**Product: cordless pool cleaning robot**

**Who and why**
- A pool-care brand sells it under its own name to owners of family pools, who want a clean floor with no cable or hose in the water.
- It is made under contract, 30,000 a year.

**What it must do**
- Clean a floor of up to 150 m² unattended, running 3 hours on a charge.
- Work to 3 m depth and on slopes to 15°.
- Change heading by itself at walls.
- Sink when put in the water, and land ready to run.
- Hold 3.5 litres of wet leaves, about 0.5 kg, and keep back sand down to 0.2 mm.
- Be emptied by the owner without tools.
- Show at dusk that it is running.

**Limits**
- At most 450 × 450 × 240 mm, to fit the brand's storage shelf.
- Under 7 kg dry.
- Recharge within 8 hours from the brand's existing charger: 12.6 V, 2 A, two-pin M12 plug.

**Environment and safety**
- Chlorinated or salt water; sun and air to 40 °C at the poolside.
- Daily knocks against walls and ladders.
- IP68 at 3 m for everything electrical.
- In use, the 5.6 mm finger probe of IEC 61032 must not reach pump blades.

**Cost**
- At most €140 ex works, without tooling.

**Maker**
- A general appliance contractor with machining, sheet metal, welding, casting, plastics and rubber moulding, finishing and electronics assembly in house or close by. Motors, cells, seals and hardware come from catalogue suppliers.

The designer's answer:

**What three hours on the floor asks**

I start with energy, because it sets the weight and the room. Suction and travel together take about 32 W, so three hours need 96 Wh. The charger's 12.6 V fixes three lithium cells in series. Three strings of 2.6 Ah cells give 87 Wh, or 2.7 hours, which is too short. Four strings give 11.1 V × 10.4 Ah = 115 Wh, or 3.6 hours. The pack measures 74 × 56 × 68 mm and weighs 0.6 kg.

For propulsion I compare a water jet with driven wheels. A flow of 4.5 m³/h is 1.25 kg/s. Through an oval outlet of 51 × 29 mm it leaves at about 1.1 m/s and pushes with 1.4 N. A robot that weighs 9.2 N under water needs 9.2 × sin 15° = 2.4 N for the slope alone. A narrower jet would push harder, but it takes pump power that I want for suction. I choose wheels.

The two front wheels drive, on soft lugged tyres of 86 mm radius. The rear wheels are smooth and free. A 200 rpm gear motor turns at about 170 rpm under load. Gears of 19 to 21 and 16 to 96 teeth reduce that by 6.63, so the robot covers 13.9 m/min. With a swath of about 0.18 m that is some 450 m² in three hours, or three passes over the largest pool.

Torque at the wheels is 0.18 N m × 6.63 × 0.77 = 0.9 N m, or 10.5 N at the tyre. I expect 6.3 N of the weight on the driven tyres, so they slip before the motor stalls. A wall therefore cannot burn the motor.

**One motor has to turn it**

The usual answer is a motor for each side. That means a second 160 g gear motor, gear pair and motor bridge. The battery fills the half of the dry box where they would go, so the box would grow too. At €140 I look for a mechanical answer.

The robot cleans tail first, with a foot trailing on the left rear axle. At a wall the motor reverses. Nose first, the foot digs in, swings 6° past centre to a stop and lifts the rear tyres about 3 mm. A face ratchet in the left pinion slips, the right wheel pulls alone, and the robot turns left. An accelerometer notices the wall and a gyro ends the turn. The price is that it only turns left, and that the sole must find a friction of about 0.35 on the pool floor.

Both pinions sit on one 8 mm stainless cross shaft, 60 mm behind the front axle. Each meshes with a ring gear moulded into its wheel. The front wheels are acetal for the sake of those teeth. The wheels run wet on acetal bushes with 0.25 mm of play, so that sand washes out instead of jamming.

The wheels are also the buffers. The rear tyres stand 8 mm beyond the shell's tail and the front ones 3 mm beyond the bumper. I estimate 250 N on each rear axle at a wall, still to be tested. Each rear axle therefore seats on a 24 mm pad, and a gusset on either side of its nut runs down into the chassis floor.

**Water through, water out**

The whole hull is the suction chamber, which saves ducts. Water enters by two mouths 12 mm over the floor, passes silicone flaps into a basket, crosses the mesh outward and reaches a 58 mm propeller at the nose. The mouths take the flow at about 0.3 m/s. Two soft brushes follow them on a loose stainless plate, whose own weight presses them down.

Everything electrical except the lamps and switch sits in one PC-ABS box between the driven wheels. At 3 m the water presses 0.03 N/mm² × 24,000 mm² = 720 N on its cover, which helps to close it. A 3 mm silicone cord in a 2.3 mm groove is squeezed by 23%, and 16 screws hold it. Greased seals close the shafts: one at each end of the cross shaft, two on the pump. A relief valve lets gas out.

The pump motor is rated at 0.06 N m. The blades take about 0.03 and stiff seals up to 0.03, so there is no margin in the worst case. Before release the seals' drag must be measured, and a stronger motor fitted if it comes near that. An aluminium plate spreads its heat over the wetted cover.

A sealed box floats too well. Four stainless discs, 45 × 12 mm, lie on the chassis floor and add 4 × 1.3 = 5.2 N of the 9.2 N under water. A foam float sits high on the battery's side, so that the robot lands on its wheels.

**Thirty thousand sets of mouldings**

At this volume the hull, trim, wheels and box are injection moulded. ASA serves for most outer pieces because it stands sun. The lid is tinted polycarbonate, so the owner sees the basket. Walls are 3 mm in the hull and 2.2 mm in most of the trim, with about 1° of draft, and 3.5° where steel shuts on steel. The plinth behind the bumper is a piece of its own, since the shell's mould could not core it out.

Metal stays where plastic would creep, float or hold the heat in. The four wheel axles are headed, which suits 120,000 a year. The cross shaft is turned and ground for its seals. The motor bracket, brush plate and heat spreader are stamped. Tyres, nose flap and brushes are moulded TPE, and meshes and foam pads are die-cut.

I buy the motors, battery pack, switch, sockets, shaft seals, relief valve, clips and screws.

**Wiring, building and opening**

The leads from the box to its cover are about 200 mm long, so the cover can lie open beside the tub. Only the lamps and the switch need leads through the cover. They end in sealed M12 plugs, and the switch's key differs from the lamps'.

The box is built and leak-tested on the bench, then let down into the chassis. Pilots on the wheel carriers line it up before it is screwed down, which sets the pinions at their distance from the wheels. The shell comes built with lamps, switch, lid and grip, and eight screws from below hold it. The three plugs and the filter can be reached through the open lid. The left rear wheel comes on its axle with the foot; the other three follow last, each kept by a clip.

The owner slides the latch 5 mm, swings the lid up and lifts the basket straight out.

**Against the brief**

- Run time: met on paper, 115 / 32 = 3.6 hours against 3 with a new pack.
- 150 m² unattended: to be tested. The distance allows three passes, but the pattern depends on the turns.
- Depth 3 m and IP68: to be tested on every box, and on the lamps, switch and plugs outside it.
- Slope of 15°: to be tested. The open flap sends the jet up and tailward, which holds the robot back by about 1 N and presses the nose down by as much. The tyres then need a friction of (2.4 + 1.0) / (6.3 + 1.0) = 0.47, before drag. That drag must be worked out; if wet tyres grip less than the total asks, the ballast by the front axle must grow.
- Turning at walls, sinking and landing upright: to be tested.
- Leaves: met, about 4.1 litres against 3.5.
- Sand of 0.2 mm: missed at the joints. The mesh is 0.18 mm, but the cover's lip has 0.18 mm of play on each side, and 0.36 mm on one side if it is pushed over. The intakes fit into the basket with about the same play. A soft silicone lip on the filter cover and another round each intake must close these gaps before release. Their section and seats have to be worked out, and whether the lid still latches easily against them has to be tested. The model still lacks these lips.
- Emptying without tools: met, since latch, lid, filter cover and basket all move by hand.
- Visible at dusk: to be tested, with one lamp on each side.
- Size: met, 402 × 406 × 211 mm, foot and latch button included, against 450 × 450 × 240 mm.
- Mass: met on paper, about 6.0 kg by estimate against 7.
- Charging: met on paper. 10.4 Ah at 2 A is 5.2 hours, which leaves 2.8 of the 8 for the final taper. Near 40 °C it isn't shown: the board stops charging when the pack passes 45 °C, so the pack's warming has to be measured.
- Chlorine, salt, sun and 40 °C: to be tested. The acetal gears and bushes in chlorinated water are what I would watch. If a soak test embrittles them, they need another resin. The latch and ratchet springs are drawn in 304 steel, which pits in salt water, and must become 316.
- Knocks: to be tested.
- Finger probe: met with the lid shut, since the outlet slots are at most 5.2 mm against the probe's 5.6, but missed with the lid open and the basket out. A hand can then reach the pump, and only the water electrodes and the main switch keep it still. A fixed grille round the pump's inlet, with slots no wider than the outlet's, must keep fingers out before release. Its bars and its seat have to be worked out; the flow that it costs has to be measured, and so has the pump motor's torque, which rises when a propeller is throttled and has no margin to spare. The model still lacks this grille.
- €140: not costed; every piece has to be priced before release. The single drive motor, the hull used as a duct and the headed axles serve it.

design.py (build123d, millimetres) builds the pieces and their assembly, and ends with product, the parts list, where each made piece names the folder of its shop programs. Its other words: bodies: what moves as one, the first standing still; joins: how the copies of a body hold; joints: a tree, each at 0 in the pose drawn; after: joints that move first; holds_by: the pair that keeps a setting, or hand, or load; stops: copies that meet at the end of a range; couples: gears, screws, belts and cables; rolls: how it runs on the floor; springs: their two ends; cables: drawn only; order: each copy with the way it comes from, and how far; show: about six seconds of the product at work; comes_out: pulls right out; along: threaded on before the wire is fixed; limbs: a latch, tab or flap that bends as part of its piece; yearly: how many are made in a year; spec: the ratings, loads, sizes and flows of such a product; drives: what moves each axis; tools: tool points with their payload. Part 1 of 3:

FILE: design.py
"""Cordless pool floor robot. x across (plus is its left), y from the front axle to the tail, z up from the floor.

It cleans in straight runs tail first, with both front wheels driving and the turning foot trailing. At a wall the one drive motor
reverses: nose first the foot digs in up to its stop and drags, the left wheel's ratchet slips, and the robot turns left.
"""
import functools
import math

from build123d import *


WALL = 3  # shell and chassis
TRIM = 2.2  # wall of the trim pieces
DRAFT, SHUT_OFF = 1, 3.5  # degrees; the second where steel shuts on steel
GAP = 0.2  # between trim and the skin that it lies on
CORNER_R, TRIM_R, ROOT_R = WALL / 2, TRIM / 2, 0.8  # inside corners between walls, in the trim pieces, and at the roots of ribs and bosses

# Running gear
AXLE_Z = 86  # front axle, and the radius over the lugs
TYRE_X, TYRE_W, TYRE_R, RIM_R, LUGS = 127, 43, 82, 78, 32
REAR_Y, REAR_Z, REAR_X, REAR_W, REAR_RIM_R = 250, 66, 164, 23, 58
SPOKES, RIM_START, STRETCH = 12, 2.5, 0.022  # the tyres' bores are so much under their rims
RIM_BARB, BARB_Z = 0.8, 34.5  # ring on each rim that bites into the tyre
AXLE_D, JOURNAL, COLLAR_FLATS, COLLAR_T, STUD_D, STUD_L = 8, 34.5, 12, 2, 6, 14  # stub axle
CLIP_D, CLIP_T, AXLE_TIP = 7, 0.9, 2.9  # clip DIN 6799 7 and the axle's end beyond it
BUSH_D, BUSH_L, BUSH_FLANGE, BUSH_SEAT, BUSH_BEAD = 11, 7, 15, 5.5, 0.2  # a bead behind the seat keeps it in
RING_M, RING_TEETH, PINION_TEETH, FACE = 1.5, 96, 16, 8  # ring gear in each front wheel
BOX_M, MOTOR_TEETH, SHAFT_TEETH = 1.25, 19, 21  # gear pair in the motor box
SHAFT_Y = RING_M * (RING_TEETH - PINION_TEETH) / 2  # cross shaft behind the front axle
SHAFT_HALF, PINION_X, GEAR_X, PIN_D, PIN_L, PIN_AT, END_PLAY = 149.4, 134.6, 78, 2.5, 14, 5, 0.3
RATCHET_DEEP, RATCHET_LIFT, RATCHET_FLOOR, RATCHET_L, SHIM_T = 2.4, 2.7, 4.3, 12.5, 0.5  # the left pinion
PINION_CLIP_X = PINION_X + RATCHET_L + 0.1
CARRIER_X, CARRIER_R = 130, 73.5
CARRIER_SEAT, CARRIER_RIBS, CARRIER_RIB_H = 1.4, 10, 7  # pad under the axle's nut, and the ribs round it
REAR_SEAT_D, GUSSET_Y, GUSSET_FOOT_X, GUSSET_TOP, GUSSET_R = 24, 9.5, 130, 96, 1  # pad under each rear axle, and a gusset to either side of its nut
PILOT_D, PILOT_L, SLOT_W = 18.6, 3, 9  # each carrier's pilot in the motor box, and the slot that lets the cross shaft down into the chassis
FOOT_STOPS, FOOT_PIN_Z, FOOT_FLATS = (-35, 26), 1.6, 10  # degrees trailing and planted; the stop pin in the foot's hub; the flats that clock its axle
CARRIER_SCREWS = [(y, z) for y in (-35, 35) for z in (-15, 15)]  # about the axle
COVER_SCREW_R, COVER_SEAT, CAP_R, CAP_BEAD, CAP_FLAT = 13, 43.5, 18.5, 0.32, 18
CAP_LUGS, CAP_LUG_W, CAP_CREST = 3, 4, 0.9  # the lugs that hold the hub cap

# Hull
SEAM_Z, FLOOR_Z, NOSE_Y, TAIL_Y, WELL_X, SIDE_X = 111, 24, -63, 308, 122, 162
# half outline of the shell: x, y, corner radius, lean of the flank
SHELL_PLAN = [(115, NOSE_Y, 12, 1), (160, -36, 25, 0), (177, 0, 50, 0), (180, 45, 70, 1), (170, 108, 80, 5), (172, 150, 90, 6), (189, 228, 120, 6), (190, 268, 16, 2), (124, TAIL_Y, 20, 1)]
SCOOP, SCOOP_DEEP, SCOOP_RAKE = [(116, 121), (160, 131), (205, 147), (246, 168)], 4.2, 44  # foot of the hollow in each flank, and how far its front edge leans
SHOULDER_R = 6
FRONT_ARCH = [(-70, 147.5), (-60, 155.5), (-34, 174.5), (0, 183), (32, 180), (58, 166), (80, 150), (96, 130), (102, SEAM_Z)]
REAR_ARCH = [(146, SEAM_Z), (185, 129), (220, 141), (260, 146), (290, 144)]
# half outline of the chassis rim: x, y, corner radius, and how far it follows the tuck of side, nose and tail
HULL_PLAN = [(115, NOSE_Y, 12, 0.3, 1, 0), (WELL_X, -58.8, 4.5, 0.3, 1, 0), (WELL_X, 94, 6, 0.3, 0.25, 0), (170, 104, 8, 1.25, 0.4, 0),
             (171, 146, 60, 1.25, 0.1, 0), (173.4, 164, 4, 1.25, 0.05, 0), (SIDE_X, 168, 2, 1, 0.05, 0), (SIDE_X, 285, 12, 1, 0, 0.8), (123, TAIL_Y, 18, 0.8, 0, 1)]
# rows of the chassis: z, tuck of the side, the nose and the tail
HULL_ROWS = [(SEAM_Z, 0, 0, 0), (100, 0.5, 0.6, 0.5), (89, 1.3, 1.8, 1.2), (78, 2.8, 4.2, 2.5), (67, 5.2, 8.5, 4.5), (56, 8.5, 14.5, 7.5),
             (45, 12.5, 22, 12), (34, 17.5, 31, 18), (FLOOR_Z, 23, 40.5, 25)]
CHEEK_T, TONGUE_IN, TONGUE_H, SEAM_PLAY = 1.4, 1.55, 3, 0.1  # the chassis has a tongue all round, inside the shell's rim and cheeks
TOWERS = [(s * x, y, z) for x, y, z in ((100, -48, 148), (146.5, 128, 162), (134, 270, 158), (40, 290, 116)) for s in (1, -1)]
NOSE_HOLE_X, NOSE_HOLE_Z, NOSE_HOLE_END = 82, 90, -59.8  # blind, so that the pump draws nothing through them
SCALLOP_X, SCALLOP_Y, SCALLOP_Z, SCALLOP_D = 53, -14, 42, 64
BALLASTS, BALLAST_D, BALLAST_T = [(x, y) for x in (-53, 53) for y in (2.5, 72)], 45, 12  # under water it weighs 9.2 N, 6.3 of them on the driven axle
INTAKES, INTAKE_L, INTAKE_W, SNOUT_Z, SPIGOT_Z = [(-48, 171), (48, 171)], 82, 34, 12, 46
DRAIN_X, DRAIN_Y, VALVE_PEGS, VALVE_PEG_Y = 116, 175, (-26, 0, 26), 11
BRUSHES, BRUSH_SIZE = [(x, y - 26) for x, y in INTAKES], (94, 12, 2.4)  # one follows each intake
BRUSH_PEGS, BRUSH_PEG_Y, BRUSH_PEG_D = (-36, 0, 36), -2, 3.6
BRISTLES, BRISTLE_D, BRISTLE_PITCH = 24, 2, 3.6  # in the longer row
BRUSH_Y, BRUSH_Z, BRUSH_PLATE_T, BRUSH_ROCK = 106, 15.9, 1.5, 5  # the plate that carries both rocks here, so many degrees each way
BRUSH_PIVOTS, BRUSH_POST_D, BRUSH_WASHER = [(x, BRUSH_Y) for x in (-70, 70)], 7, (3.7, 11, 0.8)
BRUSH_PLAY = BRUSH_WASHER[1] / 2 * math.tan(math.radians(BRUSH_ROCK))  # over and under the plate
BRUSH_PLAN = 190, 52, 5, 0, BRUSH_Y + 19  # length, width, corner and middle

# Top
OPENING = [(96, 66, 10), (130, 114, 20), (148, 200, 60), (148, 254, 12)]
LID_PLAN = [(17, 58.5, 1), (24, 54, 1), (104, 54, 6), (139, 108, 12), (171, 262, 8), (122, 279, 3), (100.5, 279, 3), (88, 269, 8)]
LID_RISE, LID_WALL, LID_LEAN, LID_GAP = 7, 2.8, 8, 0.05
COAMING_H, COAMING_BACK = 3, 255.7  # stands inside the lid's rim and ahead of its cross wall
LID_RIB = [(80, 63), (89, 112), (96, 160), (101, 212), (104, 260)]
DOME_X, DOME_Y = 107, 270
HINGE_Y, HINGE_Z, LUG_X, LUG_W, LUG_UNDER, TRUNNION_D, LEDGE_Z, LID_SWING = 292, 177, 97, 22, 4.2, 6.5, 168, 100
GRIP_FRONT, GRIP_BACK, GRIP_TOP, GRIP_ARCH_R = 285, 307, 192, 720
LEDGE_Y, GRIP_ROOM_Y, GRIP_ROOM_Z = 276, 263, 135  # fingers go in under the grip and up in front of it
GRIP_SCREWS = [(x, (GRIP_FRONT + GRIP_BACK) / 2) for x in (-85, -75.5, 75.5, 85)]
PANEL_PLAN = [(52, 52, 3), (54, 120, 300), (47, 180, 150), (39, 210, 4), (15, 215, 60)]
PANEL_TOP, POCKET_X, POCKET_FRONT, POCKET_BACK, VENT_Y = 208, 30, 76, 118, 193
PANEL_SCREWS, PANEL_GRIP = [(s * x, y) for x, y in ((38, 66), (32, 170)) for s in (1, -1)], 3.6
LATCH_Z, LATCH_T, LATCH_TRAVEL, BUTTON_BACK, SPRING_END, SPRING_Z = 198.6, 2.6, 5, 112.8, 131, 201.5
BOLT_TIP, BOLT_SHOULDER = 47.5, 60
BUTTON = [(23, 97, 2), (28, 103, 2), (28, BUTTON_BACK, 1)]
KEEPER_TOP, KEEPER_BACK, KEEPER_SCREWS = 204, 51, [(-23, 45), (23, 45)]
PAD_X, PAD_SCREW_YS = 105, (-16, 22)
PAD_CREST = [(-48, 166), (-39, 182), (-25, 193), (-7, 198.5), (15, 198.5), (45, 192)]
LAMP_X, LAMP_Y, LAMP_L, LAMP_W, LAMP_Z = 75, 4, 48, 13, 168
LAMP_BOARD_Z, LAMP_TILT, LAMP_BOARD, LAMP_BOARD_R = 10.5, 8.5, (44, 9, 1.2), 4.4
LAMP_SEAT = Location((0, 0, LAMP_BOARD_Z), (LAMP_TILT, 0, 0))
KNOB_Y, KNOB_D, KNOB_H, KNOB_Z, FLUTES = 17, 26, 12.5, 187.5, 8
SET_SCREW_Z, SWITCH_LUG_X = 6.6, 8.3
FLAP_PLAN, FLAP_ARCH = [(54, -58, 4), (56, -45, 20), (43, -7, 9)], (0, -55.5, 500)
FLAP_HINGE_Y, FLAP_PEGS = -47, [(x, -53) for x in (-42, -16, 16, 42)]
OUTLET_Y, OUTLET_L, OUTLET_W, OUTLET_Z, OUTLET_TILT = -24.5, 51, 29, 172.8, 27  # under the flap
GUARD_BARS, GUARD_PITCH = 8, 6.3  # slots under 5.3 stop the 5.6 mm finger probe of IEC 61032
BUMPER_Y, BUMPER_Z, BUMPER_SCREW_X, BUMPER_BACK = -75, 153, 33, -13
BUMPER_FACE, PLINTH_FOOT, PLINTH_FACE = [(61, -11, 2), (50, 12.5, 3)], [(79.5, -14, 1), (72.7, 9.7, 1)], [(57, -9, 1), (49, 8.5, 1)]
BUMPER_PLACE = Location((0, BUMPER_Y, BUMPER_Z), (90, 0, 0))

# Motor box and filter
BOX_PLAN = [(78, -35, 10), (101, -16, 10), (101, 77, 6)]  # inside, at the rim
BOX_WALL, BOX_Z, BOX_RIM, BOX_KNEE, BOX_FLANGE_T = 3.2, 39.5, 118, 59, 4.2
BOX_FLOOR, BOX_TOP = BOX_Z + BOX_WALL, BOX_RIM + BOX_WALL
BOX_SCREWS = [(s * x, y) for x, y in ((24, -45), (66, -45), (100, -29.8), (111, 4), (111, 41), (101, 85.5), (60, 87), (21, 87)) for s in (1, -1)]
BOX_FEET = [(x, y) for x in (-90, 90) for y in (20, 64)]
CORD, GROOVE_W, GROOVE_DEEP, GROOVE_OUT = 3, 4, 2.3, 3.4  # gasket cord and its groove
SEAL_D, SEAL_W, SEAL_X = 16, 7, 114.2  # shaft seal 8 x 16 x 7
BOX_BUSH_X = SEAL_X - SEAL_W - 1.3
THRUST_X = BOX_BUSH_X - BUSH_L - END_PLAY  # the gear's hub on the left and a clip on the right keep the shaft between the bushes
PUMP_Y, PUMP_SCREW_X, SHROUD_D, SHROUD_Z, SHROUD_TOP, IMPELLER_Z, BLADES = -12, 16, 60, 136, 153, 136.5, 3
PUMP_POSTS = [(39, PUMP_Y), (-39, PUMP_Y), (0, PUMP_Y + 39)]
# An aluminium plate spreads the pump motor's 9 W over 95 cm2 of the wetted cover, which keeps the motor 18 K over the water
SPREADER_T, SPREADER_PLAN = 2, [(-70, -32, 3), (75, -32, 3), (86, -22, 3), (86, 50, 3), (-19, 50, 3), (-19, 2, 3), (-32, -13, 3), (-70, -13, 3)]
PUMP_Z = BOX_RIM - SPREADER_T  # the motor's face
DRIVE_X, DRIVE_Y, DRIVE_Z, DRIVE_OFF, DRIVE_RING, DRIVE_BACK = 67, SHAFT_Y - 20, AXLE_Z - 15, 7, 31, 58.8  # gear motor of 37 mm
BRACKET_T, BRACKET_Z, BRACKET_SCREWS = 1.5, 50, [(92.5, 14), (92.5, 45)]
BRACKET_PEGS, PEG_D = [(77, 44), (77, 16)], 4  # in a hole and a slot; they set the gears' centres
BATTERY_AT, BATTERY_Z, BATTERY_SIZE = (-60.5, 20), 46.4, (74, 56, 68)
SOCKET_AT, WELL_Z = (-6, 46), BOX_Z - 2
LEAD_XS, LEAD_Y, PROBE_XS, RELIEF_AT = (-73, 0, 73), 61, (-92, 40), (-40, 61)
BOARD_AT, BOARD_L, BOARD_W, BOARD_T, BOARD_R, BOARD_Z = (62, 15), 70, 62, 1.6, 3, 108
BOARD_HOLES = [(x, y) for x in (-31, 31) for y in (-27, 27)]
PLUGS = {"battery": (7, -24), "pump": (-8, -24), "drive": (-20.75, -24), "charge": (21.5, -24), "switch": (28.4, 6), "right lamp": (28.4, 15), "left lamp": (-8, 24.4), "electrodes": (10, 24.4)}
BASKET_Y, BASKET_L, BASKET_W, BASKET_Z, BASKET_TOP, BASKET_WALL, BASKET_DRAFT, MOUTH_Z = 171, 214, 154, 32, 174, 2, 1.5, 54
BASKET_R = BASKET_WALL / 2  # inside corners; the outside ones have one wall more
BASKET_FLANGE, LIP_H, LIP_T, LIP_PLAY = 4.5, 6, 1.6, 0.18  # the cover's lip fits the basket as closely as the mesh is fine
MESH_T, MESH_LOW, MESH_HIGH = 0.3, 48, 162
FLOAT_Z, FLOAT_H, FLOAT_AT, FLOAT_STOP_Y = 132, 24, TOWERS[1][:2], 4  # over the battery, for trim


# Shapes that many pieces share
def both(half):
    """A whole outline from its +x half."""
    return [*half, *((-p[0], *p[1:]) for p in reversed(half))]


def oblong(length, width, r=0.0, x=0.0, y=0.0):
    return [(x + a * length / 2, y + b * width / 2, r) for a, b in ((1, -1), (1, 1), (-1, 1), (-1, -1))]


def shrunk(points, inset, least=0.3):
    """A counter-clockwise outline (x, y, corner radius) with its sides moved in by one size, or by one for each side; no round corner gets tighter than least."""
    out, count = [], len(points)
    inset = inset if isinstance(inset, list) else [inset] * count
    for k, p in enumerate(points):
        here = Vector(*p[:2])
        a, b = (here - Vector(*points[k - 1][:2])).normalized(), (Vector(*points[(k + 1) % count][:2]) - here).normalized()
        turn = a.cross(b).Z
        spot = here + (b * inset[k - 1] - a * inset[k]) / turn
        r = p[2] if len(p) > 2 else 0
        out.append((spot.X, spot.Y, r and max(r - math.copysign(1, turn) * (inset[k - 1] + inset[k]) / 2, least)))
    return out


def outline(points, z=0.0):
    """A closed wire at height z through corners (x, y, radius)."""
    corners, edges = [], []
    for k, p in enumerate(points):
        here = Vector(p[0], p[1], z)
        a, b = ((Vector(q[0], q[1], z) - here).normalized() for q in (points[k - 1], points[(k + 1) % len(points)]))
        r, half = p[2] if len(p) > 2 else 0, math.acos(a.dot(b)) / 2
        corners.append((here + a * (r / math.tan(half)), here + (a + b).normalized() * (r / math.sin(half) - r), here + b * (r / math.tan(half)), r))
    for (a, mid, b, r), after in zip(corners, corners[1:] + corners[:1]):
        if r:
            edges.append(Edge.make_three_point_arc(a, mid, b))
        edges.append(Edge.make_line(b, after[0]))
    return Wire(edges)


def stack(*rings):
    """A solid with straight sides through outlines, each given as (corners, z)."""
    return Solid.make_loft([outline(*ring) for ring in rings], ruled=True)


def kneed(start, knee, end, reach):
    """The same through three outlines, with the bend at the middle one rounded so far to each side."""
    def mix(a, b, share):
        return [tuple(u + (v - u) * share for u, v in zip(p, q)) for p, q in zip(a[0], b[0])], a[1] + (b[1] - a[1]) * share
    a, b = (mix(knee, ring, reach / abs(ring[1] - knee[1])) for ring in (start, end))
    bend = Solid.make_loft([outline(*ring) for ring in (a, mix(mix(a, b, 0.5), knee, 0.5), b)])
    return stack(start, a).fuse(bend, stack(b, end)).solid()


def taper(points, z0, z1, draft=DRAFT, inset=0.0):
    """A prism from the outline at z0 that narrows toward z1."""
    if not draft:
        return Solid.extrude(Face(outline(shrunk(points, inset), z0)), (0, 0, z1 - z0))
    return stack((shrunk(points, inset), z0), (shrunk(points, inset + abs(z1 - z0) * math.tan(math.radians(draft))), z1))


def post(x, y, z0, z1, d, draft=0.0):
    """A round post, d across at z0, that narrows toward z1; a negative draft widens it."""
    at, h = Plane((x, y, z0), x_dir=(1, 0, 0), z_dir=(0, 0, math.copysign(1, z1 - z0))), abs(z1 - z0)
    return Solid.make_cone(d / 2, d / 2 - h * math.tan(math.radians(draft)), h, at) if draft else Solid.make_cylinder(d / 2, h, at)


def pilot(x, y, z0, z1, d):
    """The hole for a tapping screw, d across a little way in."""
    return post(x, y, z0, z1, d + 0.1, 0.6)


def stub(y, z, x0, x1, d, draft=0.0):
    """A round post, lying along x."""
    return post(y, z, x0, x1, d, draft).moved(Plane.YZ.location)


def block(x0, x1, y0, y1, z0, z1):
    return Solid.make_box(abs(x1 - x0), abs(y1 - y0), abs(z1 - z0), Plane((min(x0, x1), min(y0, y1), min(z0, z1))))


def rib(a, b, z0, z1, t, draft=0.5):
    """A rib from a to b in plan, t thick at z0."""
    way = Vector(*b) - Vector(*a)
    place = Location(((a[0] + b[0]) / 2, (a[1] + b[1]) / 2, 0), (0, 0, math.degrees(math.atan2(way.Y, way.X))))
    return taper(oblong(way.length, t), z0, z1, draft).moved(place)


def slab(curve, corners, x0, x1):
    """A side view (y, z), a smooth curve closed by straight lines through corners, drawn out from x0 to x1."""
    curve, corners = [[Vector(x0, *p) for p in points] for points in (curve, corners)]
    path = [curve[-1], *corners, curve[0]]
    return Solid.extrude(Face(Wire([Edge.make_spline(curve), *(Edge.make_line(p, q) for p, q in zip(path, path[1:]))])), (x1 - x0, 0, 0))


def turned(points):
    """A solid of revolution about z from corners (r, z, corner radius)."""
    return Solid.revolve(Face(outline(points)).moved(Plane.XZ.location), 360, Axis.Z)


def around(shape, count, start=0.0):
    return [shape.rotate(Axis.Z, start + 360 * k / count) for k in range(count)]


def pair(*shapes):
    return [s for shape in shapes for s in (shape, shape.mirror(Plane.YZ))]


def eased(body, way, r):
    """A body with the edges round its top (1) or its bottom (-1) rounded."""
    return body.fillet(r, max(body.faces(), key=lambda f: f.area * (way * f.normal_at().Z > 0.7)).edges())


def roots(part, z, way):
    """The inside corners along which walls, ribs and bosses rise (1) or hang (-1) from the level z."""
    levels = [(way * (f.center().Z - z), f) for f in part.faces()]
    floor = {e for rise, f in levels if abs(rise) < 1e-4 for e in f.edges()}
    return ShapeList(e for rise, f in levels if rise > 1e-4 for e in f.edges() if e in floor)


def flared(shape, z, way, r=ROOT_R):
    """A wall, rib or boss that rises (1) or hangs (-1) from a floor at z, with its root rounded. The foot that carries the round lies in that floor."""
    box = shape.bounding_box()
    footed = shape.fuse(block(box.min.X - r - 0.3, box.max.X + r + 0.3, box.min.Y - r - 0.3, box.max.Y + r + 0.3, z - way, z)).solid()
    return footed.fillet(r, roots(footed, z, way))


def blended(body, parents, r):
    """A body with the edges rounded in which the solids that it was joined or cut from meet."""
    return body.solid().fillet(r, new_edges(*parents, combined=body))


def toothed(module, teeth, z0, z1, tip=1.0, root=1.25, thin=0.1):
    """An involute spur gear of 20 degrees with a tooth on +x; thin is what each tooth lacks at the pitch circle."""
    pitch, press = module * teeth / 2, math.radians(20)
    base, inner, outer = pitch * math.cos(press), pitch - root * module, pitch + tip * module
    involute = lambda r: math.tan(a := math.acos(min(base / r, 1))) - a
    half = lambda r: (math.pi * module / 2 - thin) / (2 * pitch) + involute(pitch) - involute(r)
    at = lambda r, a: Vector(r * math.cos(a), r * math.sin(a), z0)
    start, step, edges = max(base, inner), 2 * math.pi / teeth, []
    radii = start, (start + outer) / 2, outer
    for a in (k * step for k in range(teeth)):
        edges += [Edge.make_three_point_arc(*(at(r, a + s * half(r)) for r in radii)) for s in (-1, 1)]
        edges += [Edge.make_line(at(inner, a + s * half(start)), at(start, a + s * half(start))) for s in (-1, 1) if start > inner]
        edges += [Edge.make_line(at(outer, a - half(outer)), at(outer, a + half(outer))), Edge.make_line(at(inner, a + half(start)), at(inner, a + step - half(start)))]
    return Solid.extrude(Face(Wire.combine(edges)[0]), (0, 0, z1 - z0))


def d_bore(d, flat, z0, z1):
    """A round with its flat toward +y."""
    return post(0, 0, z0, z1, d) & block(-d, d, -d, flat - d / 2, z0, z1)


# The skin
def height(x, y):
    """The top of the shell: a falling nose and tail, a crown across, a hollow beside the lamps, a hump over each front wheel and a ridge along each flank."""
    bell = lambda v: math.exp(-v * v)
    spine = 191 - 33 * math.exp(-(y - NOSE_Y) / 28) - 8.5 * (max(y - 110, 0) / 162) ** 2
    hump, ridge = 17 * bell((abs(x) - 180) / 44) * bell((y + 8) / 62), 11 * bell((abs(x) - 172 - 0.1 * y) / 32) * bell((y - 135) / 105)
    return spine - 10.5 * (x / 170) ** 2 - 3 * bell((abs(x) - 92) / 40) * bell((y + 15) / 45) + hump + ridge


@functools.cache
def deck(rise=0.0):
    """All that lies under the top of the shell, when this is raised square to itself."""
    def spot(x, y):
        normal = Vector(height(x - 0.5, y) - height(x + 0.5, y), height(x, y - 0.5) - height(x, y + 0.5), 1).normalized()
        return Vector(x, y, height(x, y)) + normal * rise
    grid = [[spot(15 * i, -80 + 425 * (j / 30) ** 1.5) for j in range(31)] for i in range(-15, 16)]
    return Solid.extrude(Face.make_surface_from_array_of_points(grid, tol=0.02, min_deg=3), (0, 0, -170))


def seat(x, y):
    """Height of the flat seat that the shell gives to a boss of a trim piece."""
    return round(height(x, y)) - 3


@functools.cache
def shell_body(inset=0.0):
    plan, rings = both(SHELL_PLAN), []
    for z in (100, 155, 210):
        corners = [(x - math.copysign(flank, x) * ((z - 100) / 100) ** 2, y, r) for x, y, r, flank in plan]
        rings.append(outline(shrunk(corners, inset + (z - SEAM_Z) * math.tan(math.radians(1.5))), z))
    body = (Solid.make_loft(rings) & deck(-inset)).solid()
    body = body.fillet(SHOULDER_R - inset, max(body.faces(), key=lambda f: f.area * (f.center().Z > 150)).edges())
    scoop = slab([(y - inset * (k == 0), z - inset) for k, (y, z) in enumerate(SCOOP)], [(SCOOP[-1][0], 199), (SCOOP[0][0] - SCOOP_RAKE - 1.5 * inset, 199)], 150, 200)
    return body.cut(*pair(scoop.cut(taper([p[:3] for p in plan], SEAM_Z, 200, 0.8, inset + SCOOP_DEEP)))).solid()


def shell_recess(inset=0.0):
    """The ledge for grip and hinges, and the room for fingers under the grip."""
    ledge = eased(taper(oblong(2 * (LUG_X + LUG_W + 1.5), 70, 3, y=LEDGE_Y + 35), LEDGE_Z - inset, 200, -2, -inset), -1, CORNER_R + inset)
    fingers = eased(taper(oblong(132, 90, 10, y=GRIP_ROOM_Y + 45), GRIP_ROOM_Z - inset, 205, -2, -inset), -1, CORNER_R + inset)
    return blended(ledge.fuse(fingers), [ledge, fingers], CORNER_R + 0.5) if inset == WALL else ledge.fuse(fingers)


def arches(lift=0.0):
    """The wheel arches; their inner edges lean, since the mould shuts there."""
    front = slab([(y, z + lift) for y, z in FRONT_ARCH], [(FRONT_ARCH[-1][0] + 1, 90), (-120, 90), (-120, FRONT_ARCH[0][1] + lift)], 100, 240)
    rear = slab([(y, z + lift) for y, z in REAR_ARCH], [(360, REAR_ARCH[-1][1] + lift), (360, 90), (REAR_ARCH[0][0] - 30, 90)], 100, 240)
    front, rear = (arch.split(Plane(Location((x - lift, 0, SEAM_Z), (0, 90 + SHUT_OFF, 0)))) for arch, x in ((front, WELL_X), (rear, SIDE_X)))
    return pair(front.cut(taper([p[:3] for p in both(SHELL_PLAN)], 158, 200, -DRAFT, 8.5 + lift)), rear)


@functools.cache
def hull_body(inset=0.0):
    rows = [(z, both([(x - side * a, y + nose * b - tail * c, r) for x, y, r, a, b, c in HULL_PLAN])) for z, side, nose, tail in HULL_ROWS]
    rings = []
    for k, (z, corners) in enumerate(rows):
        (za, above), (zb, below) = rows[max(k - 1, 0)], rows[min(k + 1, len(rows) - 1)]
        ways = [(Vector(*q[:2]) - Vector(*p[:2])).normalized() for p, q in zip(corners, corners[1:] + corners[:1])]
        slopes = [way.cross(Vector(*q[:2]) - Vector(*p[:2])).Z / (za - zb) for way, p, q in zip(ways, above, below)]
        rings.append(outline(shrunk(corners, [inset * math.hypot(1, s) for s in slopes], CORNER_R + 0.5), z + (k == 0)))
    body = (Solid.make_loft(rings) & block(-200, 200, -100, 400, FLOOR_Z + inset if inset else 0, 200)).solid()
    housings = pair(taper(oblong(50, 44, 8, SIDE_X - 26.2, REAR_Y - 4), 95, 36 + inset, 0.6, inset))
    pockets = pair(post(SCALLOP_X, SCALLOP_Y, SCALLOP_Z + inset, 75, SCALLOP_D - 2 * inset, -DRAFT))
    body, *bulges = (eased(s, -1, CORNER_R) if inset == WALL else s for s in (body, *housings, *pockets))
    return body.fuse(*bulges)


def hull_rim():
    return [p[:3] for p in both(HULL_PLAN)]


def stadium(length, width, x, y, along="x"):
    return oblong(*((length, width) if along == "x" else (width, length)), width / 2 - 0.2, x, y)


def outlet_plane(drop=0.0):
    return Plane((0, OUTLET_Y, OUTLET_Z - drop), x_dir=(1, 0, 0), z_dir=(0, -math.sin(math.radians(OUTLET_TILT)), math.cos(math.radians(OUTLET_TILT))))


def outlet(inset, draft):
    """The oval of the pump's outlet, upright through the nose."""
    ends = [(z, inset + (z - OUTLET_Z) * math.tan(math.radians(draft))) for z in (155, 196)]
    return Solid.make_loft([Wire([Edge.make_ellipse(OUTLET_L / 2 - k, OUTLET_W / 2 - k, Plane((0, OUTLET_Y, z)))]) for z, k in ends], ruled=True)


def trim_seats():
    return [*KEEPER_SCREWS, *((s * PAD_X, y) for s in (1, -1) for y in PAD_SCREW_YS)]


def make_shell():
    skin, room, middle, recess = shell_body(), shell_body(WALL), shell_body(WALL / 2), shell_recess(WALL)
    with BuildPart() as shell:
        add(skin.cut(shell_recess()))
        add(blended(room.cut(recess), [room, recess], CORNER_R), mode=Mode.SUBTRACT)
        add([block(-250, 250, -100, 400, 50, SEAM_Z), *arches()], mode=Mode.SUBTRACT)
        # Cheeks close the wheel wells; bosses, collars and seats hang from the top
        rebate = TONGUE_IN - SEAM_PLAY
        band = taper(hull_rim(), SEAM_Z, 202, -0.5, rebate - CHEEK_T).cut(taper(hull_rim(), SEAM_Z, 202, 0.5, rebate))
        cheeks = [band & block(110, 200, y0, y1, 100, 210) for y0, y1 in ((-70, 118), (132, 300))]
        bosses = [post(x, y, z, 196, 7, -0.5) for x, y, z in TOWERS]
        seats = [post(x, y, seat(x, y) - 2.5, 196, 11, -DRAFT) for x, y in trim_seats()]
        seats += [post(x, y, seat(x, y) - 2.5, 196, 7.5, -DRAFT) for x, y in FLAP_PEGS]
        seats += [post(0, KNOB_Y, KNOB_Z - WALL, 196, KNOB_D + 4, -DRAFT)]
        collars = pair(taper(stadium(LAMP_L + 4.6, LAMP_W + 4.6, LAMP_X, LAMP_Y, "y"), LAMP_Z + 1.5, 196, -0.5))
        collars += [outlet(-2.5, -0.5).split(outlet_plane())]
        ribs = pair(*(rib((x, HINGE_Y - 4), (x, TAIL_Y), LEDGE_Z - 11, 196, 1.6, -0.5) for x in (LUG_X + 5, LUG_X + LUG_W - 5)))  # under the heels of the lid
        ribs += [rib((FLOAT_AT[0], FLOAT_STOP_Y - 6), (FLOAT_AT[0], FLOAT_STOP_Y + 6), FLOAT_Z + FLOAT_H + 0.3, 196, 1.6, -0.5)]
        inside = middle.cut(shell_recess(WALL / 2))
        add([inside & s for s in pair(*cheeks)])
        fillet([e for e in shell.edges(Select.NEW) if e.length > 90 and e.center().Z > REAR_ARCH[-1][1]], ROOT_R)
        add([inside & s for s in collars])
        fillet(shell.edges(Select.NEW), ROOT_R)
        add([inside & s for s in (*bosses, *seats, *ribs)])
        add(taper(hull_rim(), SEAM_Z - 1, SEAM_Z + TONGUE_H + 0.3, 2, rebate - 0.05), mode=Mode.SUBTRACT)
        coaming = taper(both(LID_PLAN), 165, 205, LID_LEAN, LID_WALL - 3 + GAP) & block(-200, 200, 0, COAMING_BACK, 160, 210)
        add(coaming.cut(taper(both([*LID_PLAN[:4], (170.5, COAMING_BACK + 4, 8)]), 165, 205, -0.5, 5.5)) & deck(COAMING_H) - deck(-1))
        # Openings
        add(taper(both(OPENING), 160, 200, 0) & deck(1) - deck(-WALL - 1), mode=Mode.SUBTRACT)
        add(pair(taper(stadium(LAMP_L + 0.4, LAMP_W + 0.4, LAMP_X, LAMP_Y, "y"), LAMP_Z, 196, DRAFT)), mode=Mode.SUBTRACT)
        guard = [rib((x, -50), (x, -5), 154, 200, 1.1, -0.5) for x in (GUARD_PITCH * (k - (GUARD_BARS - 1) / 2) for k in range(GUARD_BARS))]
        add(outlet(0, 0.5).cut(*guard), mode=Mode.SUBTRACT)
        add([post(0, KNOB_Y, KNOB_Z, 196, KNOB_D + 1, -DRAFT), post(0, KNOB_Y, 180, 196, 10.3), post(SWITCH_LUG_X, KNOB_Y, 180, 196, 2.9)], mode=Mode.SUBTRACT)
        add(pair(post(SIDE_X + 2, REAR_Y + 2, 170, 190, 2.5)), mode=Mode.SUBTRACT)  # let the air out from over the rear wheels
        add([s for x, y in trim_seats() for s in (post(x, y, seat(x, y), 200, 6.6, -DRAFT), post(x, y, 165, 200, 3.2))], mode=Mode.SUBTRACT)
        add([post(x, y, 150, 200, 4, -0.5) for x, y in FLAP_PEGS], mode=Mode.SUBTRACT)
        add([pilot(x, y, z, z + (20 if z > 160 else 16), 2.8) for x, y, z in TOWERS], mode=Mode.SUBTRACT)
        add([post(x, y, 160, 175, 3.8) for x, y in GRIP_SCREWS], mode=Mode.SUBTRACT)
        add([post(x, 0, -20, 0, 3.8).moved(BUMPER_PLACE) for x in (-BUMPER_SCREW_X, BUMPER_SCREW_X)], mode=Mode.SUBTRACT)
        # Saddles for the lid's trunnions
        add(pair(taper(oblong(2.6, 7, 0, LUG_X - 5.6, HINGE_Y), LEDGE_Z, HINGE_Z - TRUNNION_D / 2 - 0.1)))
    return shell.part


def valve_places():
    """Each valve flap of the chassis: the drains hang under the floor and are sucked shut."""
    return [Location((s * DRAIN_X, DRAIN_Y, FLOOR_Z), (180, 0, s * 90)) for s in (1, -1)]


def valve_holes():
    """Port and peg holes under one valve flap, whose seat is z = 0."""
    return [taper(oblong(66, 15, 4, 0, -3.5), 1, -5, 0), *(post(x, VALVE_PEG_Y, 1, -5, 3.6) for x in VALVE_PEGS)]


def tower(x, y, z, inset=0.0):
    return post(x, y, z - inset * 1.2, FLOOR_Z - 1, 12.4 - 2 * inset, -0.6)


def nose_holes():
    return pair(post(NOSE_HOLE_X, NOSE_HOLE_Z, -NOSE_HOLE_END, 72, 5).moved(Plane.XZ.location))


def carrier_holes(side):
    """What a wheel carrier needs in the chassis' wall: holes for its screws, spigot and pilot, and the slot over the pilot."""
    return [*(stub(y, AXLE_Z + z, side * (CARRIER_X + 2), side * 114, 2.8) for y, z in CARRIER_SCREWS), stub(0, AXLE_Z, side * 114, side * 125, 22.4),
            stub(SHAFT_Y, AXLE_Z, side * 114, side * 125, PILOT_D + 1).fuse(block(side * 114, side * 125, SHAFT_Y - SLOT_W / 2, SHAFT_Y + SLOT_W / 2, AXLE_Z, SEAM_Z + TONGUE_H + 1))]


def make_chassis():
    skin, room, middle = hull_body(), hull_body(WALL), hull_body(WALL / 2)
    floor = FLOOR_Z + WALL
    with BuildPart() as chassis:
        add(skin.cut(room).cut(block(-200, 200, -100, 400, SEAM_Z, 130)))
        # The rear wheels meet the pool's wall first; gussets lead that knock from their axles into the floor
        slope = taper([(GUSSET_FOOT_X, FLOOR_Z), (SIDE_X, FLOOR_Z), (SIDE_X, GUSSET_TOP), (SIDE_X - 10, GUSSET_TOP)], -TAIL_Y, 0, 0).moved(Plane.XZ.location)
        add(pair(*(rib((GUSSET_FOOT_X, y), (SIDE_X, y), GUSSET_TOP, FLOOR_Z, 1.5, -0.6) & slope & middle for y in (REAR_Y - GUSSET_Y, REAR_Y + GUSSET_Y))))
        fillet(chassis.edges(Select.NEW), GUSSET_R)
        add(taper(hull_rim(), SEAM_Z - 0.5, SEAM_Z + TONGUE_H, 3, TONGUE_IN - 0.03).cut(taper(hull_rim(), SEAM_Z - 0.5, SEAM_Z + TONGUE_H, -0.6, WALL - 0.25)))
        # Towers that the shell is screwed to from below
        under = block(-200, 200, -100, 400, 0, SEAM_Z - 1).cut(middle)
        add([tower(*t).cut(under) for t in TOWERS])
        add([s for x, y, z in TOWERS for s in (tower(x, y, z, 2.5), post(x, y, z - 4, z, 3.8))], mode=Mode.SUBTRACT)
        # Intakes, which reach down to 12 mm over the floor and fit closely up into the basket, and the well of the charge socket
        mouths = [oblong(INTAKE_L - 3.5, INTAKE_W - 3.5, 3.2, *at) for at in INTAKES]
        spigots = [*(taper(m, floor - 1, SPIGOT_Z) for m in mouths), post(*SOCKET_AT, floor - 1, WELL_Z, 32, DRAFT)]
        snouts = [taper(m, FLOOR_Z + 1, SNOUT_Z, inset=-0.4) for m in mouths]
        add([*(flared(s, floor, 1, CORNER_R) for s in spigots), *(flared(s, FLOOR_Z, -1, CORNER_R) for s in snouts)])
        add([*(taper(m, SNOUT_Z - 1, SPIGOT_Z + 1, inset=1.8) for m in mouths), post(*SOCKET_AT, FLOOR_Z - 1, BOX_Z, 27.5, DRAFT)], mode=Mode.SUBTRACT)
        add([hole.moved(place) for place in valve_places() for hole in valve_holes()], mode=Mode.SUBTRACT)
        # Ribs that stiffen the floor and carry the basket
        add([rib((-104, y), (104, y), floor - 1, BASKET_Z, 2.2) for y in (BASKET_Y - 60, BASKET_Y + 60)])
        # The brush plate hangs on two posts, loose between their shoulders and washers
        tip, shoulder, reach = BRUSH_Z - BRUSH_PLAY, BRUSH_Z + BRUSH_PLATE_T + BRUSH_PLAY, BRUSH_WASHER[1] / 2
        add([s for x, y in BRUSH_PIVOTS for s in (post(x, y, tip, FLOOR_Z + 1, BRUSH_POST_D, -DRAFT), rib((x, y - reach), (x, y + reach), shoulder, FLOOR_Z + 1, 1.8, -DRAFT))])
        add([pilot(x, y, tip, FLOOR_Z + 1.2, 2.8) for x, y in BRUSH_PIVOTS], mode=Mode.SUBTRACT)
        add([*(post(x, y, FLOOR_Z, floor, 4.5) for x, y in BOX_FEET), *(post(x, y, FLOOR_Z, floor, 5.5) for x, y in BALLASTS)], mode=Mode.SUBTRACT)
        # Seats of the wheel carriers and rear axles
        add(pair(*(stub(y, AXLE_Z + z, CARRIER_X, 110, 7.5, -DRAFT).cut(middle) for y, z in CARRIER_SCREWS), stub(REAR_Y, REAR_Z, SIDE_X - WALL, SIDE_X - 0.2, REAR_SEAT_D)))
        add(pair(block(WELL_X - 2, WELL_X, SHAFT_Y - 13, SHAFT_Y + 13, AXLE_Z - 13, SEAM_Z - 6).cut(middle)))
        between = block(SIDE_X - 1, SIDE_X + 2, REAR_Y - FOOT_FLATS / 2 - 0.1, REAR_Y + FOOT_FLATS / 2 + 0.1, 0, 100)
        add(stub(REAR_Y, REAR_Z, SIDE_X - 0.2, SIDE_X + COLLAR_T - 0.5, 18).cut(between))  # jaws for the flats of the foot's axle
        add([*carrier_holes(1), *carrier_holes(-1), *pair(stub(REAR_Y, REAR_Z, 154, SIDE_X, STUD_D + 0.3)), *nose_holes()], mode=Mode.SUBTRACT)
    return chassis.part


def lid_lug(inset=0.0):
    """The hinge lug on the +x side. Its heel stops the open lid on the shell's ledge."""
    heel = math.radians(LID_SWING - 50)
    reach = (HINGE_Z - LEDGE_Z) / math.sin(heel)
    front, back, top = DOME_Y - 2, HINGE_Y + reach * math.cos(heel), HINGE_Z + reach * math.sin(heel)
    return taper(oblong(LUG_W, back - front, 1.5, LUG_X + LUG_W / 2, (back + front) / 2), top - inset, HINGE_Z - 5 - inset, -0.6, inset)


def lid_body(inset=0.0):
    """The lid's crown, its two hinge lugs and its two vent domes."""
    plate = taper(both(LID_PLAN), 165, 205, LID_LEAN, inset - 3) & deck(LID_RISE - inset)
    domes = pair(turned([(0, -8), (12.5 - inset, -8), (12 - inset, 5.5 - inset, 5 - inset), (0, 6.5 - inset)]).moved(Location((DOME_X, DOME_Y, height(DOME_X, DOME_Y) + LID_RISE))))
    return plate.solid().fuse(*domes, *pair(lid_lug(inset)))


def lid_seat(rise=0.0):
    """All that lies under the lid's rim and lugs."""
    return deck(LID_GAP + rise).cut(*pair(taper(oblong(LUG_W + 1.6, 50, 0, LUG_X + LUG_W / 2, LEDGE_Y + 27), HINGE_Z - LUG_UNDER + rise, 200, -SHUT_OFF, rise)))


def make_lid():
    with BuildPart() as lid:
        add(lid_body().cut(lid_body(LID_WALL)))
        webs = [*(((x, COAMING_BACK + 1.2), (x, HINGE_Y + 8)) for x in (LUG_X + 6.8, LUG_X + 15.2)), ((LUG_X, HINGE_Y), (LUG_X + LUG_W, HINGE_Y))]  # in the lugs
        add(pair(*(rib(a, b, HINGE_Z - 5, 196, 2.2, -0.6) & lid_body(LID_WALL / 2) for a, b in webs)))
        add(rib((-180, COAMING_BACK + 1.3), (180, COAMING_BACK + 1.3), 165, 200, 1.7, -0.5) & lid_body(LID_WALL / 2))  # shuts lugs and domes off from the pump's suction
        add(lid_seat(), mode=Mode.SUBTRACT)
        bead = taper(both(PANEL_PLAN), 190, 202, 3, -3.4).cut(taper(both(PANEL_PLAN), 190, 202, -DRAFT, -0.5))
        add(bead & block(-70, 70, 57, 230, 180, 210) & deck(LID_RISE + 1.6) - deck(LID_RISE - 1))
        for side in (1, -1):
            sections = []
            for k, (x, y) in enumerate(LID_RIB):
                z, half, rise = height(x, y) + LID_RISE, min(1.4 + 0.6 * k, 2.6), min(0.5 + 0.7 * k, 1.6)
                sections.append(Wire.make_polygon([(side * x + dx, y, z + dz) for dx, dz in ((-half - 0.6, -1), (half + 0.6, -1), (half - 0.8, rise), (0.8 - half, rise))]))
            add(Solid.make_loft(sections))
        add(pair(stub(HINGE_Y, HINGE_Z, LUG_X + 1, LUG_X - 8, TRUNNION_D)))
        holds = [((s * BASKET_L / 2, y - 7), (s * BASKET_L / 2, y + 7)) for s in (1, -1) for y in (BASKET_Y - 45, BASKET_Y + 45)]
        holds += [((-7, y), (7, y)) for y in (BASKET_Y - BASKET_W / 2, BASKET_Y + BASKET_W / 2 - 2)]
        add([rib(a, b, BASKET_TOP + WALL + GAP, 200, 1.8, -0.6) & deck(LID_RISE - 1) for a, b in holds])  # hold the filter down
        # Rails and stops for the latch, seats for the panel's screws, air holes
        add([rib((x, 58), (x, 118), 196, LATCH_Z - 0.1, 2.2) for x in (-26.5, 26.5)] + [rib((-13, 62), (13, 62), 196, LATCH_Z - 0.1, 2.2)])
        add([rib((x, BOLT_SHOULDER - 3.6), (x, BOLT_SHOULDER), 196, LATCH_Z + LATCH_T - 0.2, 3.2) for x in (-26.5, 26.5)])
        add([post(x, y, panel_seat(x, y) - PANEL_GRIP, panel_seat(x, y), 7, DRAFT) for x, y in PANEL_SCREWS])
        add([post(x, y, 185, 205, 3.2) for x, y in PANEL_SCREWS] + [post(0, VENT_Y, 185, 205, 4)] + pair(post(LUG_X + LUG_W / 2, DOME_Y, 180, 205, 2.5)), mode=Mode.SUBTRACT)
    return lid.part


def panel_seat(x, y):
    return round(height(x, y) + LID_RISE + 0.6, 1)


def panel_sides(inset):
    plan = both(PANEL_PLAN)
    slant = [7 if abs(p[0]) > 30 and abs(q[0]) > 30 and p[0] * q[0] > 0 else 1.2 for p, q in zip(plan, plan[1:] + plan[:1])]
    least = max(inset, 0.3)
    rings = (shrunk(plan, inset - 0.25, least), 190), (shrunk(plan, inset, least), 200), (shrunk(plan, [s + inset * 1.15 for s in slant], least), PANEL_TOP + 1)
    return kneed(*rings, TRIM_R) if inset == TRIM else stack(*rings)


def panel_crown(inset):
    return slab([(y, z - inset) for y, z in ((45, PANEL_TOP - 1.4), (100, PANEL_TOP), (160, PANEL_TOP - 1.2), (222, PANEL_TOP - 6.5))], [(222, 185), (45, 185)], -60, 60)


def panel_bulges(inset):
    """The vent dome and the raised tongue."""
    dome = Solid.make_sphere(62 - inset).moved(Location((0, VENT_Y, PANEL_TOP + 0.6 - 62), (90, 0, 0))) & post(0, VENT_Y, 197, 215, 44 - 2 * inset)
    tongue = taper(both([(30, 53.2, 2), (33, 62, 3), (18, 69, 30)]), PANEL_TOP - 6, PANEL_TOP + 0.9 - inset, 12, inset - 1)
    return dome, tongue


def panel_body(inset=0.0):
    return (panel_sides(inset) & panel_crown(inset).fuse(*panel_bulges(inset))).solid()


def make_latch_panel():
    pocket = oblong(2 * POCKET_X, POCKET_BACK - POCKET_FRONT, 4, 0, (POCKET_FRONT + POCKET_BACK) / 2)
    clear = LATCH_Z + LATCH_T + 0.3
    # The pocket's wall, the channel of the latch spring and the bosses hang from the crown
    front, back = shrunk(pocket, -1.6)[:2]
    hanging = [taper(both([front, back, (5.4, back[1], 2), (5.4, SPRING_END + 1.8, 2)]), LATCH_Z, 210, -0.5), *(post(x, y, panel_seat(x, y), 210, 5.6, -DRAFT) for x, y in PANEL_SCREWS)]
    with BuildPart() as panel:
        add(panel_body())
        add(eased((panel_sides(TRIM) & panel_crown(TRIM)).cut(*hanging).solid(), 1, TRIM_R), mode=Mode.SUBTRACT)
        add([eased((bulge & panel_sides(TRIM + TRIM_R + GAP)).solid(), 1, TRIM_R) for bulge in panel_bulges(TRIM)], mode=Mode.SUBTRACT)
        add(deck(LID_RISE + GAP), mode=Mode.SUBTRACT)
        add(taper(oblong(52, 26, 2, 0, 148), PANEL_TOP - 2, PANEL_TOP + 1, 25))
        add(taper(pocket, LATCH_Z - 1, 212, 0.5), mode=Mode.SUBTRACT)
        add(taper(oblong(42, 18, 1, 0, 149), PANEL_TOP - 0.2, PANEL_TOP + 2, -20), mode=Mode.SUBTRACT)
        add([taper(oblong(2 * POCKET_X, 40, 0, 0, POCKET_FRONT - 10), clear, 190, -DRAFT) & block(-31, 31, 66, 82, 197, 205),
             taper(oblong(29, 10, 0, 0, 53), clear, 190, -SHUT_OFF),
             taper(oblong(7, SPRING_END - 110, 0, 0, (SPRING_END + 110) / 2), SPRING_Z + 3.5, 197, -0.5)], mode=Mode.SUBTRACT)
        add([post(x, y, panel_seat(x, y), panel_seat(x, y) + 6.6, 2.3) for x, y in PANEL_SCREWS], mode=Mode.SUBTRACT)
        add(pair(*(taper(oblong(11, 1.5, 0.5), 199, 212, -DRAFT).moved(Location((12 + k, VENT_Y + 9 - 6 * k, 0), (0, 0, -30))) for k in range(3))), mode=Mode.SUBTRACT)
    return panel.part


def make_latch():
    """Bolt, frame and button in one; the button is pressed toward the tail."""
    top, button = LATCH_Z + LATCH_T, both(BUTTON)
    frame = both([(14, BOLT_TIP + 5.9), (14, BOLT_SHOULDER), (POCKET_X - 0.6, BOLT_SHOULDER, 1), (POCKET_X - 0.6, BUTTON_BACK, 4)])
    with BuildPart() as latch:
        add(taper(frame, LATCH_Z, top, 0))
        add(taper(oblong(48, 24, 2, 0, 84), LATCH_Z, top, 0), mode=Mode.SUBTRACT)
        add(taper(button, top, PANEL_TOP + 2.6, 3))
        fillet(latch.edges().group_by(Axis.Z)[-1], 1.5)
        add(eased(taper([(x, y, 2 + TRIM_R + 0.9) for x, y, _ in button], LATCH_Z, PANEL_TOP + 0.4, 3, 2), 1, TRIM_R), mode=Mode.SUBTRACT)
        with BuildSketch(Plane.YZ):  # the bolt's nose, whose ramp of 53 degrees rides over the keeper
            Polygon(*((BOLT_TIP + y, top - z) for y, z in ((0, 0), (0, 0.6), (4.7, 6.8), (5.7, 6.8), (5.9, LATCH_T), (5.9, 0))), align=None)
        extrude(amount=14, both=True)
    return latch.part


def keeper_body(inset=0.0):
    plan = both([(36, 34, 2), (55, KEEPER_BACK + 0.6, 1.2)])
    slant = [6 + inset * 1.1, 0.5 + inset * 0.8, 6 + inset * 1.1, 6 + inset * 1.1]
    sides = stack((shrunk(plan, inset * 0.8 - 0.3), 184), (shrunk(plan, inset * 0.8), 194), (shrunk(plan, slant), KEEPER_TOP))
    return sides & block(-60, 60, 0, 60, 180, KEEPER_TOP - inset)


def make_keeper():
    roof = LATCH_Z + LATCH_T + 0.3
    with BuildPart() as keeper:
        add(keeper_body().cut(keeper_body(KEEPER_TOP - roof)))
        add([deck(GAP), taper(oblong(30, 6, 0, 0, KEEPER_BACK), roof, 185, -SHUT_OFF)], mode=Mode.SUBTRACT)
        add([post(x, y, seat(x, y), KEEPER_TOP - 1, 5.8, -0.6) for x, y in KEEPER_SCREWS])
        add([pilot(x, y, seat(x, y), roof - 0.5, 2.3) for x, y in KEEPER_SCREWS], mode=Mode.SUBTRACT)
    return keeper.part


def pad_body(inset=0.0):
    plan = [(PAD_X + 5.5, -45, 2), (PAD_X + 9, -25, 40), (PAD_X + 9, 41, 3), (PAD_X - 9, 41, 3), (PAD_X - 9, -25, 40), (PAD_X - 5.5, -45, 2)]
    sides = stack((shrunk(plan, inset - 1), 162), (shrunk(plan, [inset + k for k in (1.8, 1.8, -0.4, 1.8, 1.8, 1.8)]), 202))
    body = (sides & slab([(y + inset * 0.6 * (y < -20), z - inset) for y, z in PAD_CREST], [(45, 160), (-48, 160)], 80, 130)).solid()
    return body if inset else body.fillet(2, max(body.faces(), key=lambda f: f.center().Z).edges())


def make_left_pad():
    with BuildPart() as pad:
        add(pad_body())
        add(taper([(PAD_X + 6, -20), (PAD_X + 18, -13, 2), (PAD_X + 18, 5, 2), (PAD_X + 6, 10)], 170, 195, 3) & deck(3.6))
        add([pad_body(TRIM), deck(GAP), taper(oblong(8, 10, 1.5, PAD_X, 31.5), 190, 202, -3).cut(pad_body(0.8))], mode=Mode.SUBTRACT)
        add([post(PAD_X, y, seat(PAD_X, y), 202, 5.8, -0.6) & pad_body(TRIM / 2) for y in PAD_SCREW_YS])
        add([pilot(PAD_X, y, seat(PAD_X, y), 202, 2.3) & pad_body(TRIM + 0.3) for y in PAD_SCREW_YS], mode=Mode.SUBTRACT)
    return pad.part


def make_right_pad():
    with BuildPart() as pad:
        add(make_left_pad().mirror(Plane.YZ))
    return pad.part


def lamp_body(inset=0.0):
    ends = [(y - LAMP_Y, height(LAMP_X, y) + 2 - LAMP_Z - inset) for y in (-24, -10, 10, 32)]
    body = (taper(stadium(LAMP_L, LAMP_W, 0, 0, "y"), -inset, 30, DRAFT, inset) & slab(ends, [(ends[-1][0], -5), (ends[0][0], -5)], -10, 10)).solid()
    return body.fillet(3 - inset, max(body.faces(), key=lambda f: f.center().Z).edges())

def make_lamp_window():
    with BuildPart() as window:
        add([lamp_body(), taper(stadium(LAMP_L + 4, LAMP_W + 4, 0, 0, "y"), 0, 1.5)])
        add(lamp_body(1.5), mode=Mode.SUBTRACT)
        over_board = block(-10, 10, -30, 30, LAMP_BOARD[2], 20).moved(LAMP_SEAT)
        add([taper(oblong(3, 2.6, 0, 0, s * (LAMP_L / 2 - 2.6)), 0, 28, -DRAFT) & over_board & lamp_body(0.7) for s in (1, -1)])  # stops of the board
    return window.part


FLAP_OVAL = stadium(72, 27, 0, -23)


def make_nose_flap():
    """Soft non-return flap over the pump's outlet; two grooves, 1.5 mm thick at the root, are its hinge."""
    oval, tab = FLAP_OVAL, [(-21, 186), (21, 186), (17, 209.5, 9), (-17, 209.5, 9)]
    with BuildPart() as flap:
        add(taper([*both(FLAP_PLAN), FLAP_ARCH], 150, 200, 0) & deck(3.6))
        add(taper(oval, 170, 200, 12, -3) & deck(5.8))
        add(taper(tab, 8, 11.5, 0).moved(Plane.XZ.location))
        add([deck(0.05), taper(oval, 165, 200, 12, -1) & deck(2.4)], mode=Mode.SUBTRACT)
        add([rib((-65, y), (65, y), 160, 195, 1.4, -1).cut(deck(1.5)) for y in (FLAP_HINGE_Y - 2, FLAP_HINGE_Y + 2)], mode=Mode.SUBTRACT)
        add([peg(height(x, y) + 1 - seat(x, y) + 2.5, 4).moved(Location((x, y, height(x, y) + 1))) for x, y in FLAP_PEGS])
    return flap.part


def peg(grip, d):
    """A soft peg that hangs from z = 0 and is pulled through its hole."""
    return turned([(0, 0), (0, -grip - 3), (d / 2 - 0.7, -grip - 3), (d / 2 + 0.6, -grip - 0.6), (d / 2 + 0.6, -grip), (d / 2 - 0.05, -grip), (d / 2 - 0.05, 0)])


def make_bumper():
    """Built with its back on z = 0 and y upward."""
    face = both(BUMPER_FACE)
    with BuildPart() as bumper:
        add(taper(face, 0, 8, 5))
        fillet(bumper.edges().group_by(Axis.Z)[-1], 1.5)
        add(taper(oblong(74, 3.4, 0.8, 0, 12.6), 4, -11, 2) & post(0, 260, 0, -20, 541).moved(Plane.XZ.location))
        add(eased(taper(shrunk(face, 3, 2), 0, 3.8, 5), 1, CORNER_R), mode=Mode.SUBTRACT)
        add(taper(both([(54, -7, 1), (47, 8, 1)]), 8, 6.2, 20), mode=Mode.SUBTRACT)
        add(taper(oblong(92, 7, 3, 0, 1.5), 6.2, 8, 15))
        add(taper(oblong(84, 2, 0.9, 0, 1.5), 8, 6, 5), mode=Mode.SUBTRACT)
        add([post(x, 0, BUMPER_BACK, 4, 7, -0.6) for x in (-BUMPER_SCREW_X, BUMPER_SCREW_X)])
        add([pilot(x, 0, BUMPER_BACK, 3, 2.8) for x in (-BUMPER_SCREW_X, BUMPER_SCREW_X)], mode=Mode.SUBTRACT)
    return bumper.part


def plinth_body(inset=0.0):
    foot, face = ([(x - inset * 1.5, y - math.copysign(inset, y), max(r, inset)) for x, y, r in corners] for corners in (PLINTH_FOOT, PLINTH_FACE))
    return stack((both(foot), -20), (both(face), 0)) & block(-90, 90, -20, 20, -21, -inset)


def make_plinth():
    """Stands between the nose and the bumper."""
    # A piece of its own, since the shell's mould could not core it out
    with BuildPart() as plinth:
        add(plinth_body().cut(eased(plinth_body(TRIM).solid(), 1, TRIM_R)))
        add(shell_body().moved(BUMPER_PLACE.inverse()), mode=Mode.SUBTRACT)
        add([post(x, 0, 0, -TRIM, 7.5) for x in (-BUMPER_SCREW_X, BUMPER_SCREW_X)], mode=Mode.SUBTRACT)
    return plinth.part


def knob_blank():
    r = KNOB_D / 2
    with BuildPart() as knob:
        add(turned([(0, KNOB_H), (0, KNOB_H - 2), (r - 2.2, KNOB_H - 2), (r - 2, 0), (r, 0), (r - 0.4, KNOB_H, 1.5)]))
        add([post(0, 0, 3.1, KNOB_H - 2, 11, -DRAFT), rib((0, 4), (0, r - 1.6), 3.4, KNOB_H - 2, 6, -DRAFT)])
        fillet(roots(knob.part, KNOB_H - 2, -1), TRIM_R)
        add(post(0, 0, KNOB_H - 2, 2, 6.06, -0.6) & taper(oblong(9, 9, 0, 0, -2.97), KNOB_H - 2, 2, -0.6), mode=Mode.SUBTRACT)  # for a shaft of 6 with a flat
        add(Solid.make_torus(7.2, 0.6, Plane((0, 0, KNOB_H))), mode=Mode.SUBTRACT)
        add(around(taper(oblong(3, 1.5, 0, r + 0.8, 0), 0, KNOB_H, -2), FLUTES), mode=Mode.SUBTRACT)
        add(around(taper(oblong(6, 1, 0, 10.3, 0), KNOB_H - 0.5, KNOB_H + 1, -5), FLUTES), mode=Mode.SUBTRACT)
    return knob.part


def make_knob():
    with BuildPart() as knob:
        add(knob_blank())
        add(post(0, SET_SCREW_Z, 0, -KNOB_D, 3).moved(Plane.XZ.location), mode=Mode.SUBTRACT)  # M3 for the set screw
    return knob.part


def grip_body(inset=0.0):
    bar = taper(oblong(2 * LUG_X - 1.2, GRIP_BACK - GRIP_FRONT, 0, 0, (GRIP_FRONT + GRIP_BACK) / 2), LEDGE_Z - inset, 200, 1.5, inset)
    body = (bar & Solid.make_cylinder(GRIP_ARCH_R - inset, 60, Plane((0, GRIP_FRONT - 15, GRIP_TOP - GRIP_ARCH_R), x_dir=(1, 0, 0), z_dir=(0, 1, 0)))).solid()
    return body.fillet(9 - inset, body.faces().filter_by(GeomType.CYLINDER)[0].edges().sort_by(SortBy.LENGTH)[-2:])


def make_grip():
    with BuildPart() as grip:
        add(grip_body().cut(grip_body(WALL - 0.4)))
        add([post(x, y, LEDGE_Z, GRIP_TOP, 7, -0.6) & grip_body(1.3) for x, y in GRIP_SCREWS])
        add([rib((x, GRIP_FRONT), (x, GRIP_BACK), LEDGE_Z + 3, GRIP_TOP, 1.3, -0.6) & grip_body(1.3) for x in (-45, -15, 15, 45)])
        ties = [*(((x, GRIP_FRONT), (x, GRIP_BACK)) for x, _ in GRIP_SCREWS), GRIP_SCREWS[:2], GRIP_SCREWS[2:]]
        add([rib(a, b, LEDGE_Z, GRIP_TOP, 1.4, -0.6) & grip_body(1.3) for a, b in ties])  # lead the open lid's prying into the bosses
        add([pilot(x, y, LEDGE_Z, GRIP_TOP, 2.8) & grip_body(WALL) for x, y in GRIP_SCREWS], mode=Mode.SUBTRACT)
        add([post(x, GRIP_BACK - 5.5, LEDGE_Z + 12, GRIP_TOP, 2) for x in (-58, -30, 0, 30, 58)], mode=Mode.SUBTRACT)  # air holes
        notch = TRUNNION_D + 0.4  # holds the lid's trunnion on its saddle
        add(pair(stub(HINGE_Y, HINGE_Z, LUG_X - 5, LUG_X, notch), taper(oblong(5, notch, 0, LUG_X - 2.5, HINGE_Y), HINGE_Z, LEDGE_Z - 1, -SHUT_OFF)), mode=Mode.SUBTRACT)
    return grip.part


# Wheels: each is built about z, which points outward
def make_front_tyre():
    lug = taper([(-6.2, TYRE_W - 2.5, 2), (-3, 2, 1.5), (3, 2, 1.5), (6.2, TYRE_W - 2.5, 2)], TYRE_R - 1, AXLE_Z + 0.5, 10, -0.4)
    crown = turned([(70, 0), (AXLE_Z - 0.7, 0), (AXLE_Z, TYRE_W - 10), (AXLE_Z, TYRE_W), (70, TYRE_W)]).rotate(Axis.Z, 90)
    bore = RIM_R * (1 - STRETCH)
    with BuildPart() as tyre:
        add(turned([(74.5, 0), (TYRE_R - 0.3, 0, 1), (TYRE_R + 0.3, TYRE_W, 1.5), (RIM_R + 0.2, TYRE_W), (RIM_R + 0.1, TYRE_W - 2.2),
                    (bore + 0.3, TYRE_W - 4), (bore - 0.3, RIM_START), (74.6, RIM_START)]).rotate(Axis.Z, 180 / LUGS))
        add(around(lug.moved(Location((0, 0, 0), (90, 0, 0))) & crown, LUGS))
    return tyre.part


def cover_body(inset=0.0):
    """The dished face of the wheel cover with a raised petal round each slot."""
    edge = TYRE_W - 2
    dish = turned([(0, edge - 3), (RIM_R - 1 - inset, edge - 3), (RIM_R - 1.15 - inset, edge + 2 - inset), (RIM_R - 1.9 - inset, edge + 2.7 - inset), (60, edge + 4.2 - inset, 60), (CAP_R + 2, edge + 7 - inset), (0, edge + 7 - inset)])
    petal = [(CAP_R, -3.6), (52, -9.6, 6), (67, 0, 2.5), (52, 9.6, 6), (CAP_R, 3.6)]
    crest = turned([(0, edge - 2), (72, edge - 2), (68, edge + 4.6 - inset), (54, edge + 8.2 - inset, 30), (CAP_R + 2, edge + 10 - inset), (0, edge + 10 - inset)])
    petals = around(taper(petal, edge - 2, edge + 12, 5, inset * 0.85 - 0.8) & crest, SPOKES)
    return dish.fuse(*petals, post(0, 0, edge, edge + 10.6 - inset, 2 * (CAP_R + 2.6 - inset), 2))
